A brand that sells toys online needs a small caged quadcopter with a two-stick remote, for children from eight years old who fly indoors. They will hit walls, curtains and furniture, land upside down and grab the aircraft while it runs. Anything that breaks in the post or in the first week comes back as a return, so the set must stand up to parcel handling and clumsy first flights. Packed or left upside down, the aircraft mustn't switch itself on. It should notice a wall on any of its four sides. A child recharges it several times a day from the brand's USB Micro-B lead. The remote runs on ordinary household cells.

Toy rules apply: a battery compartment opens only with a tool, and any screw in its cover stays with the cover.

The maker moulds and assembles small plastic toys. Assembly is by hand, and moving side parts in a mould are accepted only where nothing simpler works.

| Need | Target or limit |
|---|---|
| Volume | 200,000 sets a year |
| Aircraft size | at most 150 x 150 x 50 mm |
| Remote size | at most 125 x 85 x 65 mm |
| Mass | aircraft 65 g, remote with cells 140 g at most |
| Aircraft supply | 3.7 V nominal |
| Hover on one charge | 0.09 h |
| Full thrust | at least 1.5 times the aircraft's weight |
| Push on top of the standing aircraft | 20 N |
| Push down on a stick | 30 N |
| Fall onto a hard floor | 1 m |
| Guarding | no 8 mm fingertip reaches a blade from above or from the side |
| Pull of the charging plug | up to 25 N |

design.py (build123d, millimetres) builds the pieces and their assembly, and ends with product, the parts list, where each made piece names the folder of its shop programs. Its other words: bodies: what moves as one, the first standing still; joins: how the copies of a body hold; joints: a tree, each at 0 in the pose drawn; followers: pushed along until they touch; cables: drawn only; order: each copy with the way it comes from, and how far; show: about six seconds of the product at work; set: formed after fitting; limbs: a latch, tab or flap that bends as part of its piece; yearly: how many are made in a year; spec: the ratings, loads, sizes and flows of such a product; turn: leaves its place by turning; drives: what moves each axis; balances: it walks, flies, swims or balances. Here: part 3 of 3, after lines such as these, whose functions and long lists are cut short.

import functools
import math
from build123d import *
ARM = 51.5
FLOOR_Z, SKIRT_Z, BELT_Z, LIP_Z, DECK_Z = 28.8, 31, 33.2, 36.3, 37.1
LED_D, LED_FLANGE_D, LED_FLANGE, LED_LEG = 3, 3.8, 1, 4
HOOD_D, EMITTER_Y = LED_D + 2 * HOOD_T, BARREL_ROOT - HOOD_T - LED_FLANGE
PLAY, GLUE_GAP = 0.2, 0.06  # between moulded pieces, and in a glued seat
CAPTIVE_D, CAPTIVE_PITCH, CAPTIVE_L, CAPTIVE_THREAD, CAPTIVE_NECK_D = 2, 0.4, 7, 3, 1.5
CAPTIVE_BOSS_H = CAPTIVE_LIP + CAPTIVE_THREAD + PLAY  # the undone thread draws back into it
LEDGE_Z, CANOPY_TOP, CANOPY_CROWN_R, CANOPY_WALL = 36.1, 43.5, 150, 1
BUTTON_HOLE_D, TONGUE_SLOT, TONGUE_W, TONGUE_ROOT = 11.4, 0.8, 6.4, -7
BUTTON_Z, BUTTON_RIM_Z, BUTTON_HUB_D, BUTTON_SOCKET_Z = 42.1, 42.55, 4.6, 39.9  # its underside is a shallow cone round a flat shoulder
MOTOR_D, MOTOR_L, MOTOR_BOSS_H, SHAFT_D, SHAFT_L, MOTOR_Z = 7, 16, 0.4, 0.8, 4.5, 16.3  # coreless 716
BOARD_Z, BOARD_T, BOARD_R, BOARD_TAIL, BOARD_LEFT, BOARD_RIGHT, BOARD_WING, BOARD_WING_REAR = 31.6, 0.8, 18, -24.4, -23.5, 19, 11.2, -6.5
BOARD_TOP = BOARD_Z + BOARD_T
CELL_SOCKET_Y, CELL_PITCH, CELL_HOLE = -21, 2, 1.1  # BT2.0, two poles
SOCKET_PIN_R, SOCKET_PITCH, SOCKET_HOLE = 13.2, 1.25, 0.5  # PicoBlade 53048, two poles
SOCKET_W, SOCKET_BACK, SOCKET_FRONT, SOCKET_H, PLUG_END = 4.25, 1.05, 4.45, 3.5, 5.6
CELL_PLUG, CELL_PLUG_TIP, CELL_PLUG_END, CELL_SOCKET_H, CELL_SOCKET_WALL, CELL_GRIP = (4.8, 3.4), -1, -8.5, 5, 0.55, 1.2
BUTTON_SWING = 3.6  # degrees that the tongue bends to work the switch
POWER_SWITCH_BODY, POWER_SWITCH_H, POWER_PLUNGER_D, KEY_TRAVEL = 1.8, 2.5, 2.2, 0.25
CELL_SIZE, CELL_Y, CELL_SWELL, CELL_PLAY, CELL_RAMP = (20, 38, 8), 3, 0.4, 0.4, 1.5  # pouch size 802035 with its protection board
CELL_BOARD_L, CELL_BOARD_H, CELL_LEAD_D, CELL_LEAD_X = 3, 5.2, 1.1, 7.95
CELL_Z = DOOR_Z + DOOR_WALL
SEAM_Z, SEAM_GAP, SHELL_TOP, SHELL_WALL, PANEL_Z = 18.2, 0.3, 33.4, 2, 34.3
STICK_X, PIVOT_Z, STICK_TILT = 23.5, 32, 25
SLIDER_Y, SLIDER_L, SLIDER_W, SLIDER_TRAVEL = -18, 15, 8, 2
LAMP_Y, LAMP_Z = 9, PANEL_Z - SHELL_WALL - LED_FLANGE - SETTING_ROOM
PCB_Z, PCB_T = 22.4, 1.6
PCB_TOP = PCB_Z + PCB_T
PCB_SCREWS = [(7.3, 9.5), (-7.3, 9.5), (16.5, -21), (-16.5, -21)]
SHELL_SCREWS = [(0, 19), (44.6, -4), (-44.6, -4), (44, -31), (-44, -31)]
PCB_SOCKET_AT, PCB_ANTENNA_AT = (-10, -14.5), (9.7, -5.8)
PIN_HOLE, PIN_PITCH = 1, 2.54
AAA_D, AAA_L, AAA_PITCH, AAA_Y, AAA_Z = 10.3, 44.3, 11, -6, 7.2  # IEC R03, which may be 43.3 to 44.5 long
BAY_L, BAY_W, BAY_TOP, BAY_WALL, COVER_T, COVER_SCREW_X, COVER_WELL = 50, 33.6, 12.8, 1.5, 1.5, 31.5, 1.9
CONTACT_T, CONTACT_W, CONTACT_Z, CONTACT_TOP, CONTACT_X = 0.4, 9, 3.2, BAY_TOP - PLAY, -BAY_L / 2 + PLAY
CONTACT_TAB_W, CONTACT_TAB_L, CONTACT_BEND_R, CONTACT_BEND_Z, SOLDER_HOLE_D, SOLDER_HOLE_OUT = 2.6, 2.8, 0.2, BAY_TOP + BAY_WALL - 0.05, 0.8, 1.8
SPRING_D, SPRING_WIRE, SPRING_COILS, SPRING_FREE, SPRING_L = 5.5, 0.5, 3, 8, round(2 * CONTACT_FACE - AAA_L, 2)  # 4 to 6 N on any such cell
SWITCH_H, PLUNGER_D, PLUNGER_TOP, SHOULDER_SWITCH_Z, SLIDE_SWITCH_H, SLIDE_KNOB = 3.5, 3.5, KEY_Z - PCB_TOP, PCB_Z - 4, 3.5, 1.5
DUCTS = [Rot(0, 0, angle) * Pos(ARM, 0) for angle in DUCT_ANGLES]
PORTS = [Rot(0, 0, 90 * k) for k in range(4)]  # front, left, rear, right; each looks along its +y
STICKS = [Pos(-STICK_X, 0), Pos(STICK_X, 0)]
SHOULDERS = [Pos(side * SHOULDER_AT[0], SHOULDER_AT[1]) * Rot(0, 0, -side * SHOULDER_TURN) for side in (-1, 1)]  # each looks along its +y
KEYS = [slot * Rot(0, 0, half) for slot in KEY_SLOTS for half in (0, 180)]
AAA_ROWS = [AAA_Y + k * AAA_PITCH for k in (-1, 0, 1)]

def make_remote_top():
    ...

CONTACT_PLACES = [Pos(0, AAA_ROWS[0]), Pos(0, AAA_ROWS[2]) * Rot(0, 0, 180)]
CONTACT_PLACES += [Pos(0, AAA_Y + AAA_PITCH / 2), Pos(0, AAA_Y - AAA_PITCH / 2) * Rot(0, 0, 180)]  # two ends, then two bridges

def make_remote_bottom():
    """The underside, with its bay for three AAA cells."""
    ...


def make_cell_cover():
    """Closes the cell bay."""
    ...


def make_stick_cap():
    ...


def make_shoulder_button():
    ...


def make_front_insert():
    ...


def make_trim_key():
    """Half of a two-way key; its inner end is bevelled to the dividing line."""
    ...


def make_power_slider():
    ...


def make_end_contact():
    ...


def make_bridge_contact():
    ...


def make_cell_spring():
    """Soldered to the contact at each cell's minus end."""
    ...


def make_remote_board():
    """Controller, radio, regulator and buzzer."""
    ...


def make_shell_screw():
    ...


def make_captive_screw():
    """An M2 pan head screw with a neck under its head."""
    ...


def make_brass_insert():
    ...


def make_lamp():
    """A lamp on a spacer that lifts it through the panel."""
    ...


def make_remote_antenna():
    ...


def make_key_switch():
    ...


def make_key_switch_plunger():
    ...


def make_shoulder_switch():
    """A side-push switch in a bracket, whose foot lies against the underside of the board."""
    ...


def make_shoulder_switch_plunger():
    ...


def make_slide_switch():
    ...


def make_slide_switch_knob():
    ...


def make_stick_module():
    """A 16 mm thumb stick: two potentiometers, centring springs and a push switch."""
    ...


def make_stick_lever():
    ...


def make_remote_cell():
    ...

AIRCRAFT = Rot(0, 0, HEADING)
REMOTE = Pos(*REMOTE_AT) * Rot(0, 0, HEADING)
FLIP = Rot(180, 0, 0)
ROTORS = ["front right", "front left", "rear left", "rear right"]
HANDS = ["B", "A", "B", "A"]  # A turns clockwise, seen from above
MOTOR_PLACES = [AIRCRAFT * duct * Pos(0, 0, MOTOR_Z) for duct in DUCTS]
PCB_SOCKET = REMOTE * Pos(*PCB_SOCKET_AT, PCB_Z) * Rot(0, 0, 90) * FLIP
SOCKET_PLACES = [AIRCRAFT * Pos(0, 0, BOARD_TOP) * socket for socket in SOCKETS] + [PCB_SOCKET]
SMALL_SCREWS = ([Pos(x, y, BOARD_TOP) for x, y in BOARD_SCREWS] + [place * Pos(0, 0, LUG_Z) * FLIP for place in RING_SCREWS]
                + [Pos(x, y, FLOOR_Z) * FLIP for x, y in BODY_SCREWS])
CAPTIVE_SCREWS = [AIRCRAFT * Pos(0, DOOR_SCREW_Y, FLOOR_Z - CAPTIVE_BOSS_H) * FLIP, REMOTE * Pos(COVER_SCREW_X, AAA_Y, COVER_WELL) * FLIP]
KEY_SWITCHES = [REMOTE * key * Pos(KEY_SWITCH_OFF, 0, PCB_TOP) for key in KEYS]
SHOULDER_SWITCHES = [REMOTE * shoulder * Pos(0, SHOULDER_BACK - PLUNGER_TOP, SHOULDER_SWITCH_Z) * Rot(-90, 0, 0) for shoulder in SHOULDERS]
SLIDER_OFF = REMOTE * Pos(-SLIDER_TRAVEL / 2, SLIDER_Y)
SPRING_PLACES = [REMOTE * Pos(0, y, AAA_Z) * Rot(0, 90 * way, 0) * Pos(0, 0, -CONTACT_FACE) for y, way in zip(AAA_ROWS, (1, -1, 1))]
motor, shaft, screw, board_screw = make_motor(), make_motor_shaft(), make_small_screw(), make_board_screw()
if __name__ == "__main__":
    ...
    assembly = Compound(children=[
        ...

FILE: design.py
        *[AIRCRAFT * place * screw for place in SMALL_SCREWS],  # Small screw
        REMOTE * make_remote_top(),  # Remote top-1
        REMOTE * make_remote_bottom(),  # Remote bottom-1
        REMOTE * make_cell_cover(),  # Cell cover-1
        REMOTE * make_front_insert(),  # Front insert-1
        REMOTE * Pos(0, 0, PCB_Z) * make_remote_board(),  # Remote board-1
        *[REMOTE * stick * make_stick_module() for stick in STICKS],  # Stick module
        *[REMOTE * stick * make_stick_lever() for stick in STICKS],  # Stick lever
        *[REMOTE * stick * make_stick_cap() for stick in STICKS],  # Stick cap
        *[REMOTE * key * make_trim_key() for key in KEYS],  # Trim key
        *[place * make_key_switch() for place in KEY_SWITCHES],  # Key switch
        *[place * make_key_switch_plunger() for place in KEY_SWITCHES],  # Key switch plunger
        *[REMOTE * shoulder * make_shoulder_button() for shoulder in SHOULDERS],  # Shoulder button
        *[place * make_shoulder_switch() for place in SHOULDER_SWITCHES],  # Shoulder switch
        *[place * make_shoulder_switch_plunger() for place in SHOULDER_SWITCHES],  # Shoulder switch plunger
        SLIDER_OFF * make_power_slider(),  # Power slider-1
        REMOTE * Pos(0, SLIDER_Y, PCB_TOP) * make_slide_switch(),  # Slide switch-1
        SLIDER_OFF * Pos(0, 0, PCB_TOP) * make_slide_switch_knob(),  # Slide switch knob-1
        REMOTE * Pos(0, LAMP_Y) * make_lamp(),  # Lamp-1
        REMOTE * Pos(*PCB_ANTENNA_AT, PCB_Z) * Rot(0, 0, 90) * FLIP * make_remote_antenna(),  # Remote antenna-1
        *[REMOTE * place * Pos(CONTACT_X, 0) * make_end_contact() for place in CONTACT_PLACES[:2]],  # End contact
        *[REMOTE * place * Pos(CONTACT_X, 0) * make_bridge_contact() for place in CONTACT_PLACES[2:]],  # Bridge contact
        *[place * make_cell_spring() for place in SPRING_PLACES],  # Cell spring
        *[place * Pos(0, 0, SPRING_L) * make_remote_cell() for place in SPRING_PLACES],  # Remote cell
        *[REMOTE * Pos(x, y, PCB_Z) * FLIP * board_screw for x, y in PCB_SCREWS],  # Board screw
        *[place * make_captive_screw() for place in CAPTIVE_SCREWS],  # Captive screw
        *[place * Pos(0, 0, -CAPTIVE_BOSS_H) * make_brass_insert() for place in CAPTIVE_SCREWS],  # Brass insert
        *[REMOTE * Pos(x, y, SEAM_Z - SHELL_WALL) * FLIP * make_shell_screw() for x, y in SHELL_SCREWS],  # Shell screw
    ])


def spot(place, x=0.0, y=0.0, z=0.0):
    """A point of a placed piece, in the product."""
    return [round(v, 3) for v in (place * Pos(x, y, z)).position]


def way(place, x=0.0, y=0.0, z=0.0):
    return [round(v, 4) for v in (place * Pos(x, y, z)).position - place.position]


def copies(piece, *numbers):
    return [f"{piece}-{n}" for n in numbers]


def lead(place, d, colour, corners):
    """A wire along straight runs, bent at more than three diameters."""
    path = Wire(FilletPolyline(*corners, radius=3.15 * d).edges())
    count = round(path.length / (1.8 * d))
    stops = [k / count for k in range(count + 1)]
    return {"d": d, "finish": f"{colour} plastic", "through": [["frame", spot(place, *path.position_at(t)), way(place, *path.tangent_at(t))] for t in stops]}


PLUG_R, PLUG_Z, PIN = SOCKET_PIN_R + PLUG_END, BOARD_TOP + SOCKET_H / 2, SOCKET_PITCH / 2
MOTOR_WAYS = [[(0.7, 0, MOTOR_Z), (0.7, 0, 14.25), (3.75, 0, 14.25), (11.5, 0, 23.55), (25.6, 0, 30.7), (31.4, PIN, PLUG_Z), (ARM - PLUG_R, PIN, PLUG_Z)],
              [(-0.7, 0, MOTOR_Z), (-0.7, 0, 13.55), (4.05, 0, 13.55), (11.95, 0, 23), (25.9, 0, 30.05), (31.4, -PIN, PLUG_Z), (ARM - PLUG_R, -PIN, PLUG_Z)]]
SOCKET_X, PLUG_Y, WIRE_Z = PCB_SOCKET_AT[0], PCB_SOCKET_AT[1] + PLUG_END, PCB_Z - SOCKET_H / 2
TAB_X, TAB_Z = SOLDER_HOLE_OUT - CONTACT_X, CONTACT_BEND_Z + CONTACT_BEND_R + CONTACT_T + 0.4
CELL_LEAD_Y, CELL_LEAD_HIGH, CELL_LEAD_LOW = CELL_Y + (CELL_SIZE[1] - CELL_BOARD_L) / 2, CELL_Z + CELL_SIZE[2] + 0.75, CELL_Z + 0.6
CELL_WAY = [(CELL_LEAD_X, CELL_LEAD_Y, CELL_Z + CELL_BOARD_H), (CELL_LEAD_X, CELL_LEAD_Y, CELL_LEAD_HIGH), (CELL_LEAD_X, CELL_SOCKET_Y, CELL_LEAD_HIGH),
            (CELL_LEAD_X, CELL_SOCKET_Y, CELL_LEAD_LOW), (CELL_PITCH / 2, CELL_SOCKET_Y, CELL_LEAD_LOW), (CELL_PITCH / 2, CELL_SOCKET_Y, BOARD_Z + CELL_PLUG_END)]
UP, DOWN = [0, 0, 1], [0, 0, -1]
MOTORS = [f"{hand}-{k // 2 + 1}" for k, hand in enumerate(HANDS)]
KEY_NAMES = ["forward trim", "back trim", "right trim", "left trim"]
SIDES = ["left", "right"]

SPRUNG_CONTACTS = ["End contact-1", "Bridge contact-2", "Bridge contact-1"]
WHITE, GREEN, BLACK = "#f2f2f0 plastic", "#72c22e plastic", "#1c1c1d plastic"


def moulded(folder, material, finish):
    return {"folder": folder, "material": material, "finish": finish}


def bought(name, material, finish, grams):
    return {"bought": name, "material": material, "finish": finish, "grams": grams}


MOTOR_A, MOTOR_B = (f"coreless brushed motor 716, 3.7 V 55000 rpm, 0.6 ohm, 4 W, with leads, {hand}" for hand in ("clockwise", "anticlockwise"))
EMITTER = "infrared LED 3 mm, 940 nm, 20 mA 0.03 W, with leads, in a black light-tight PVC sleeve"
STICK_MODULE = "thumb joystick module 16 mm, RKJXV pattern, two 10k potentiometers, centring springs and push switch"
POWER_SWITCH, KEY_SWITCH = "tactile switch 4.2 x 3.2 x 2.5, 1.6 N", "tactile switch 6 x 6 x 5, 1.6 N"
SHOULDER_SWITCH, SLIDE_SWITCH = "right-angle tactile switch PTS645VL39, 1.6 N", "slide switch SS12D00 with detent, 0.3 A"

product = {
    "name": "Caged toy quadcopter with two-stick remote",
    "yearly": 200000,
    "pieces": {
        "Lower frame": moulded("lower_frame", "PP", WHITE),
        "Upper frame": moulded("upper_frame", "PP", WHITE),
        "Canopy": moulded("canopy", "ABS", WHITE),
        "Power button": moulded("power_button", "ABS", "#f59a23 plastic"),
        "Propeller A": moulded("propeller_a", "PP", GREEN),
        "Propeller B": moulded("propeller_b", "PP", GREEN),
        "Motor cap": moulded("motor_cap", "PP", WHITE),
        "Foot": moulded("foot", "TPE", "black rubber"),
        "Emitter sleeve": moulded("emitter_sleeve", "ABS", WHITE),
        "Battery door": moulded("battery_door", "ABS", BLACK),
        "Flight board": {"folder": "flight_board", "material": "FR4", "finish": "green plastic"},
        "Barometer foam": {"folder": "barometer_foam", "material": "foam", "finish": "black foam"},
        "Remote top": moulded("remote_top", "ABS", BLACK),
        "Remote bottom": moulded("remote_bottom", "ABS", BLACK),
        "Cell cover": moulded("cell_cover", "ABS", BLACK),
        "Front insert": moulded("front_insert", "ABS", GREEN),
        "Stick cap": moulded("stick_cap", "ABS", GREEN),
        "Trim key": moulded("trim_key", "ABS", GREEN),
        "Shoulder button": moulded("shoulder_button", "ABS", GREEN),
        "Power slider": moulded("power_slider", "ABS", GREEN),
        "Remote board": {"folder": "remote_board", "material": "FR4", "finish": "green plastic"},
        "End contact": {"folder": "end_contact", "material": "steel DC01", "finish": "nickel", "set": True},
        "Bridge contact": {"folder": "bridge_contact", "material": "steel DC01", "finish": "nickel", "set": True},
        "Cell spring": {"folder": "cell_spring", "material": "spring steel", "finish": "nickel"},
        "Motor A": bought(MOTOR_A, "steel", "dark grey paint", 2.6),
        "Motor shaft A": bought(MOTOR_A, "steel", "steel", 0.08),
        "Motor B": bought(MOTOR_B, "steel", "dark grey paint", 2.6),
        "Motor shaft B": bought(MOTOR_B, "steel", "steel", 0.08),
        "Emitter": bought(EMITTER, "epoxy", "grey plastic", 0.1),
        "Emitter hood": bought(EMITTER, "PVC", "black plastic", 0.02),
        "Infrared receiver": bought("infrared receiver 38 kHz, 3 V, side view, 45 degrees each way, in a steel shield, on a spacer", "epoxy", "black plastic", 0.3),
        "Charging socket": bought("USB Micro-B socket, upright, Molex 105133, 5 V 1 A", "steel", "tin", 0.25),
        "Lead socket": bought("header socket PicoBlade 53048, 2 poles 1.25 mm, 2.5 A", "PA6", "white plastic", 0.06),
        "Lead plug": bought("keyed plug PicoBlade 51021, 2 poles 1.25 mm, 2.5 A", "PA6", "white plastic", 0.04),
        "Cell socket": bought("header socket BT2.0, 2 poles 2.0 mm, 9 A", "PA6", "white plastic", 0.15),
        "Cell plug": bought("keyed plug BT2.0, 2 poles 2.0 mm, 9 A", "PA6", "white plastic", 0.12),
        "Flight cell": bought("lithium polymer battery 3.7 V 380 mAh 25C, 8 x 20 x 38 with its protection board and thermistor cut-off, leads 55 mm", "aluminium", "aluminium", 10.5),
        "Power switch": bought(POWER_SWITCH, "PA6", "steel", 0.06),
        "Power switch plunger": bought(POWER_SWITCH, "PA6", "black plastic", 0.01),
        "Flight antenna": bought("wire antenna 2.4 GHz, 31 mm, bent 5.5 above its board", "copper", "tin", 0.08),
        "Remote antenna": bought("wire antenna 2.4 GHz, 31 mm, bent 3 above its board", "copper", "tin", 0.08),
        "Stick module": bought(STICK_MODULE, "PA6", "steel", 4.5),
        "Stick lever": bought(STICK_MODULE, "acetal (POM)", "black plastic", 0.6),
        "Key switch": bought(KEY_SWITCH, "PA6", "black plastic", 0.2),
        "Key switch plunger": bought(KEY_SWITCH, "PA6", "black plastic", 0.04),
        "Shoulder switch": bought(SHOULDER_SWITCH, "PA6", "black plastic", 0.4),
        "Shoulder switch plunger": bought(SHOULDER_SWITCH, "PA6", "black plastic", 0.03),
        "Slide switch": bought(SLIDE_SWITCH, "PA6", "steel", 0.3),
        "Slide switch knob": bought(SLIDE_SWITCH, "PA6", "black plastic", 0.02),
        "Lamp": bought("red LED 3 mm on a spacer, 0.01 W", "epoxy", "#3a1414 plastic", 0.25),
        "Remote cell": {"bought": "CELL AAA", "grams": 11.5},
        "Small screw": {"bought": "TAPPING 1.4x4"},
        "Captive screw": {**bought("captive pan head screw M2 x 7, cross recess, necked to 1.5", "steel", "zinc steel", 0.2),
                          "threads": [{"male": True, "d": CAPTIVE_D, "pitch": CAPTIVE_PITCH, "from": [0, 0, CAPTIVE_THREAD - CAPTIVE_L], "to": [0, 0, -CAPTIVE_L]}]},
        "Brass insert": {"bought": "INSERT M2x3"},
        "Board screw": {"bought": "TAPPING 2.2x6.5"},
        "Shell screw": {"bought": "TAPPING 2.2x8"},
    },
    "bodies": {
        "frame": ["Lower frame-1"],
        **{f"{name} rotor": [f"Motor shaft {motor}", f"Propeller {motor}"] for name, motor in zip(ROTORS, MOTORS)},
        "power plunger": ["Power switch plunger-1"],
        **{f"{side} stick": [f"Stick lever-{k}", f"Stick cap-{k}"] for k, side in enumerate(SIDES, 1)},
        **{f"{side} shoulder": [f"Shoulder button-{k}", f"Shoulder switch plunger-{k}"] for k, side in enumerate(SIDES, 1)},
        **{name: [f"Trim key-{k}", f"Key switch plunger-{k}"] for k, name in enumerate(KEY_NAMES, 1)},
        "slider": ["Power slider-1", "Slide switch knob-1"],
    },
    "joins": [
        *[[f"Motor {motor}", "Lower frame-1", "press"] for motor in MOTORS],
        *[[f"Propeller {motor}", f"Motor shaft {motor}", "press"] for motor in MOTORS],
        *[[f"Motor cap-{k}", "Lower frame-1", "snap"] for k in (1, 2, 3, 4)],
        *[[f"Foot-{k}", "Lower frame-1", "press"] for k in (1, 2, 3, 4)],
        *[[f"Emitter hood-{k}", f"Emitter sleeve-{k}", "glue"] for k in (1, 2, 3, 4)],
        ["Canopy-1", "Upper frame-1", "snap"],
        ["Power button-1", "Canopy-1", "glue"],
        ["Brass insert-1", "Lower frame-1", "press"],
        ["Brass insert-2", "Remote bottom-1", "press"],
        *[[part, "Flight board-1", "solder"] for part in (*copies("Lead socket", *range(1, 9)), *copies("Infrared receiver", 1, 2),
                                                          "Cell socket-1", "Charging socket-1", "Power switch-1", "Flight antenna-1")],
        ["Barometer foam-1", "Flight board-1", "glue"],
        *[[f"Lead plug-{k}", f"Lead socket-{k}", "press"] for k in range(1, 10)],
        ["Cell plug-1", "Cell socket-1", "press"],
        *[[part, "Remote board-1", "solder"] for part in (*copies("Stick module", 1, 2), *copies("Key switch", 1, 2, 3, 4), *copies("Shoulder switch", 1, 2),
                                                          "Slide switch-1", "Lamp-1", "Remote antenna-1", "Lead socket-9")],
        # a stick's cap is turned by the lever's flats and kept on by the dome over its skirt; the press only takes up the play
        *[[f"Stick cap-{k}", f"Stick lever-{k}", "press"] for k in (1, 2)],
        *[[f"Cell spring-{k}", plate, "solder"] for k, plate in enumerate(SPRUNG_CONTACTS, 1)],
    ],
    "joints": [
        *[{"name": f"{name} rotor", "type": "hinge", "on": "frame", "moves": f"{name} rotor", "at": spot(place, z=MOTOR_L), "axis": UP} for name, place in zip(ROTORS, MOTOR_PLACES)],
        {"name": "power plunger", "type": "slide", "on": "frame", "moves": "power plunger", "at": spot(AIRCRAFT, z=BOARD_TOP + POWER_SWITCH_H), "axis": DOWN, "range": [0, KEY_TRAVEL]},
        *[{"name": f"{side} stick", "type": "ball", "on": "frame", "moves": f"{side} stick", "at": spot(REMOTE * stick, z=PIVOT_Z), "axis": UP,
           "range": [-STICK_TILT, STICK_TILT]} for side, stick in zip(SIDES, STICKS)],
        *[{"name": f"{side} shoulder", "type": "slide", "on": "frame", "moves": f"{side} shoulder", "at": spot(place, z=PLUNGER_TOP), "axis": way(place, z=-1), "range": [0, KEY_TRAVEL]}
          for side, place in zip(SIDES, SHOULDER_SWITCHES)],
        *[{"name": name, "type": "slide", "on": "frame", "moves": name, "at": spot(place, z=PLUNGER_TOP), "axis": DOWN, "range": [0, KEY_TRAVEL]} for name, place in zip(KEY_NAMES, KEY_SWITCHES)],
        {"name": "slider", "type": "slide", "on": "frame", "moves": "slider", "at": spot(SLIDER_OFF, z=PCB_TOP + SLIDE_SWITCH_H), "axis": way(REMOTE, x=1), "range": [0, SLIDER_TRAVEL]},
    ],
    "limbs": [{"name": "power button", "of": "Canopy-1", "box": [[-TONGUE_W / 2 - PLAY, TONGUE_ROOT, BUTTON_SOCKET_Z - 1], [TONGUE_W / 2 + PLAY, TONGUE_W / 2 + PLAY, CANOPY_TOP + 1]],
               "at": spot(AIRCRAFT, 0, TONGUE_ROOT, CANOPY_TOP - 0.6), "axis": way(AIRCRAFT, x=-1), "range": [0, BUTTON_SWING], "with": ["Power button-1"]}],
    "followers": [{"joint": "power plunger", "between": ["Power switch plunger-1", "Power button-1"], "toward": -1}],
    "drives": [{"joint": f"{name} rotor", "by": [f"Motor {motor}", f"Motor shaft {motor}"], "rated": 0.0008, "peak": 0.00127, "speed": 36700 * 6} for name, motor in zip(ROTORS, MOTORS)],
    "balances": True,
    # The power button enables that regulator and the controller holds it on; when it lets go, all of 3.0 V is dead, and the cell gives under 0.01 mA.
    # The USB socket under the body brings 5 V to a charger on the board, which gives the cell 0.28 A and lights the red lamp when it is full: the door opens only for a new cell.
    # Each motor (1.25 A in hover, 2.1 A at full throttle) has a 5 A low-side MOSFET (20 A in pulses), a flyback diode, and two leads under its inner strut to sockets 1 to 4.
    # Each MOSFET has a 20 milliohm shunt on an analogue input of its own. Starting or blocked, a motor takes pulses of 6 A (0.12 V there, against 0.04 V at full throttle):
    # the controller shortens them to a mean of 2.1 A, and stops all four motors if that lasts 0.2 s.
    # Each emitter (pulses of 24 mA) has a MOSFET, a series resistor and two leads to sockets 5 to 8. Inertial sensor, barometer, radio and power switch sit on the board.
    # Two receivers hang from it beside the tray: one sees the echoes from ahead and from the right, the other those from behind and from the left.
    # There is no wired stop: the controller cuts the MOSFETs at the power button, low throttle, stall, low voltage or lost signal.
    # A watchdog catches a hung controller: the four motor signals pass through AND gates, which a retriggerable timer shuts 0.1 s after the flight program's last pulse.
    # Remote rails: three cells give 4.5 V, 80 mA, through two leads, socket 9, the slide switch and a diode to a regulator, which gives 3.3 V.
    "cables": [
        *[lead(AIRCRAFT * duct * Rot(0, 0, 180), 0.6, colour, corners) for duct, hand in zip(DUCTS, HANDS)
          for colour, corners in zip(("red", "blue") if hand == "A" else ("white", "black"), MOTOR_WAYS)],
        *[lead(AIRCRAFT * port, 0.6, colour, [(side * PIN_PITCH / 2, EMITTER_Y - LED_LEG, BELT_Z), (side * PIN_PITCH / 2, 29, BELT_Z), (side * PIN, 24.5, PLUG_Z), (side * PIN, PLUG_R, PLUG_Z)])
          for port in PORTS for side, colour in ((1, "red"), (-1, "black"))],
        # the cell's leads run back over it from its front end, so that it lies in its tray, clear of the fingers, while the plug is worked
        *[lead(AIRCRAFT, CELL_LEAD_D, colour, [(side * x, y, z) for x, y, z in CELL_WAY]) for side, colour in ((1, "red"), (-1, "black"))],
        # the remote's leads lie in loops, so that its shells open 35 mm to reach the plug
        lead(REMOTE, 0.8, "black", [(SOCKET_X - PIN, PLUG_Y, WIRE_Z), (SOCKET_X - PIN, 4, WIRE_Z), (-19, 4, 16), (-19, AAA_ROWS[0], TAB_Z), (-TAB_X, AAA_ROWS[0], TAB_Z)]),
        lead(REMOTE, 0.8, "red", [(SOCKET_X + PIN, PLUG_Y, WIRE_Z), (SOCKET_X + PIN, -1, WIRE_Z), (2, -1, 16.5), (2, -12, TAB_Z), (16, -12, TAB_Z), (16, AAA_ROWS[2], TAB_Z), (TAB_X, AAA_ROWS[2], TAB_Z)]),
    ],
    "order": [
        {"put": ["Lower frame-1"]},
        {"put": ["Brass insert-1"], "from": DOWN, "travel": 30},
        *[{"put": [f"Motor {motor}", f"Motor shaft {motor}"], "from": UP, "travel": 20} for motor in MOTORS],
        {"put": copies("Motor cap", 1, 2, 3, 4), "from": UP, "travel": 20},
        {"group": "flight board", "steps": [
            {"put": ["Flight board-1"]},
            {"put": ["Power switch-1", "Power switch plunger-1"], "from": UP, "travel": 10},
            {"put": [*copies("Infrared receiver", 1, 2), "Cell socket-1", "Charging socket-1", "Barometer foam-1"], "from": DOWN, "travel": 10},
            {"put": copies("Lead socket", *range(1, 9)), "from": UP, "travel": 10},
            {"put": ["Flight antenna-1"], "from": UP, "travel": 10}]},
        {"put": ["@flight board"], "from": UP, "travel": 20},
        {"put": copies("Small screw", *range(1, 6)), "from": UP, "travel": 15},
        *[{"put": [f"Lead plug-{k}"], "path": [way(place, x=3.5), [0, 0, 15]]} for k, place in enumerate(SOCKET_PLACES[:4], 1)],
        {"put": [f"Propeller {motor}" for motor in MOTORS], "from": UP, "travel": 12},
        {"group": "upper frame", "steps": [
            {"put": ["Upper frame-1"]},
            *[{"put": [f"Emitter sleeve-{k}"], "from": way(AIRCRAFT * port, y=1), "travel": 35} for k, port in enumerate(PORTS, 1)],
            *[{"put": [f"Emitter-{k}", f"Emitter hood-{k}"], "path": [way(AIRCRAFT * port, y=-7), [0, 0, -12]]} for k, port in enumerate(PORTS, 1)]]},
        {"put": ["@upper frame"], "from": UP, "travel": 20},
        {"put": copies("Small screw", *range(6, 20)), "from": DOWN, "travel": 30},
        *[{"put": [f"Lead plug-{k}"], "path": [way(place, x=3.5), [0, 0, 15]]} for k, place in enumerate(SOCKET_PLACES[4:8], 5)],
        {"group": "canopy", "steps": [{"put": ["Canopy-1"]}, {"put": ["Power button-1"], "from": UP, "travel": 15}]},
        {"put": ["@canopy"], "from": UP, "travel": 20},
        {"put": copies("Foot", 1, 2, 3, 4), "from": DOWN, "travel": 10},
        {"put": ["Cell plug-1"], "from": DOWN, "travel": 32},
        {"group": "battery", "steps": [{"put": ["Battery door-1"]}, {"put": ["Flight cell-1"], "from": UP, "travel": 15}]},
        {"put": ["@battery"], "path": [way(AIRCRAFT, y=-1.8), [0, 0, -30]]},
        {"put": ["Captive screw-1"], "from": DOWN, "travel": 35},
        {"put": ["Remote top-1"], "from": UP, "travel": 40},
        {"put": [*copies("Trim key", 1, 3), "Power slider-1"], "from": DOWN, "travel": 25},
        {"put": copies("Trim key", 2, 4), "from": DOWN, "travel": 25},
        {"group": "remote board", "steps": [
            {"put": ["Remote board-1"]},
            *[{"put": [f"Key switch-{k}", f"Key switch plunger-{k}"], "from": UP, "travel": 10} for k in (1, 2, 3, 4)],
            *[{"put": [f"Shoulder switch-{k}", f"Shoulder switch plunger-{k}"], "from": DOWN, "travel": 10} for k in (1, 2)],
            {"put": ["Slide switch-1", "Slide switch knob-1"], "from": UP, "travel": 10},
            {"put": ["Lead socket-9", "Remote antenna-1"], "from": DOWN, "travel": 10},
            {"put": ["Lamp-1"], "from": UP, "travel": 15},
            *[{"put": [f"Stick module-{k}", f"Stick lever-{k}"], "from": UP, "travel": 20} for k in (1, 2)],
            {"put": copies("Stick cap", 1, 2), "from": UP, "travel": 15}]},
        {"put": ["@remote board"], "from": DOWN, "travel": 40},
        {"put": copies("Board screw", 1, 2, 3, 4), "from": DOWN, "travel": 15},
        {"put": [*copies("Shoulder button", 1, 2), "Front insert-1"], "from": DOWN, "travel": 20},
        {"put": ["Lead plug-9"], "path": [way(PCB_SOCKET, x=3.5), [0, 0, -15]]},
        {"group": "remote bottom", "steps": [
            {"put": ["Remote bottom-1"]},
            {"put": ["Brass insert-2"], "from": DOWN, "travel": 15},
            {"put": ["End contact-2"], "from": DOWN, "travel": 20},
            *[step for k, plate in enumerate(SPRUNG_CONTACTS, 1) for step in (
                {"group": f"contact {k}", "steps": [{"put": [plate]}, {"put": [f"Cell spring-{k}"], "from": way(SPRING_PLACES[k - 1], z=1), "travel": 10}]},
                {"put": [f"@contact {k}"], "from": DOWN, "travel": 20})]]},
        {"put": ["@remote bottom"], "from": DOWN, "travel": 20},
        {"put": copies("Shell screw", 1, 2, 3, 4, 5), "from": DOWN, "travel": 30},
        {"put": copies("Remote cell", 1, 2, 3), "from": DOWN, "travel": 15},
        {"put": ["Cell cover-1"], "turn": {"at": spot(REMOTE, -BAY_L / 2 - BAY_WALL, AAA_Y, COVER_T), "axis": way(REMOTE, y=1), "angle": 7}, "path": [way(REMOTE, 2, 0, -0.24), [0, 0, -10]]},
        {"put": ["Captive screw-2"], "from": DOWN, "travel": 15},
    ],
    "show": [
        {"move": {"slider": SLIDER_TRAVEL, "power button": BUTTON_SWING}, "seconds": 0.6},
        {"move": {"power button": 0, "left shoulder": KEY_TRAVEL}, "light": True, "seconds": 0.3},
        {"move": {"left shoulder": 0}, "seconds": 0.2},
        *[{"move": {**{f"{name} rotor": (1 if hand == "B" else -1) * 360 * turns[k] for k, (name, hand) in enumerate(zip(ROTORS, HANDS))}, **sticks}, "seconds": 1.1, "steady": True}
          for turns, sticks in [((3, 3, 3, 3), {"left stick.tilt": STICK_TILT}),
                                ((6, 6, 8, 8), {"left stick.tilt": 0, "right stick.tilt": STICK_TILT}),
                                ((9, 11, 13, 11), {"right stick.tilt": 0, "right stick.lean": STICK_TILT}),
                                ((14, 14, 18, 14), {"right stick.lean": 0, "left stick.lean": -STICK_TILT}),
                                ((16, 16, 20, 16), {"left stick.lean": 0, "left stick.tilt": -STICK_TILT})]],
    ],
    "spec": {"grams": 170, "volts": 3.7, "run_hours": 0.09,
             "loads": [{"on": "Canopy-1", "newtons": 20, "way": DOWN}, {"on": "Stick cap-1", "newtons": 30, "way": DOWN}]},
}
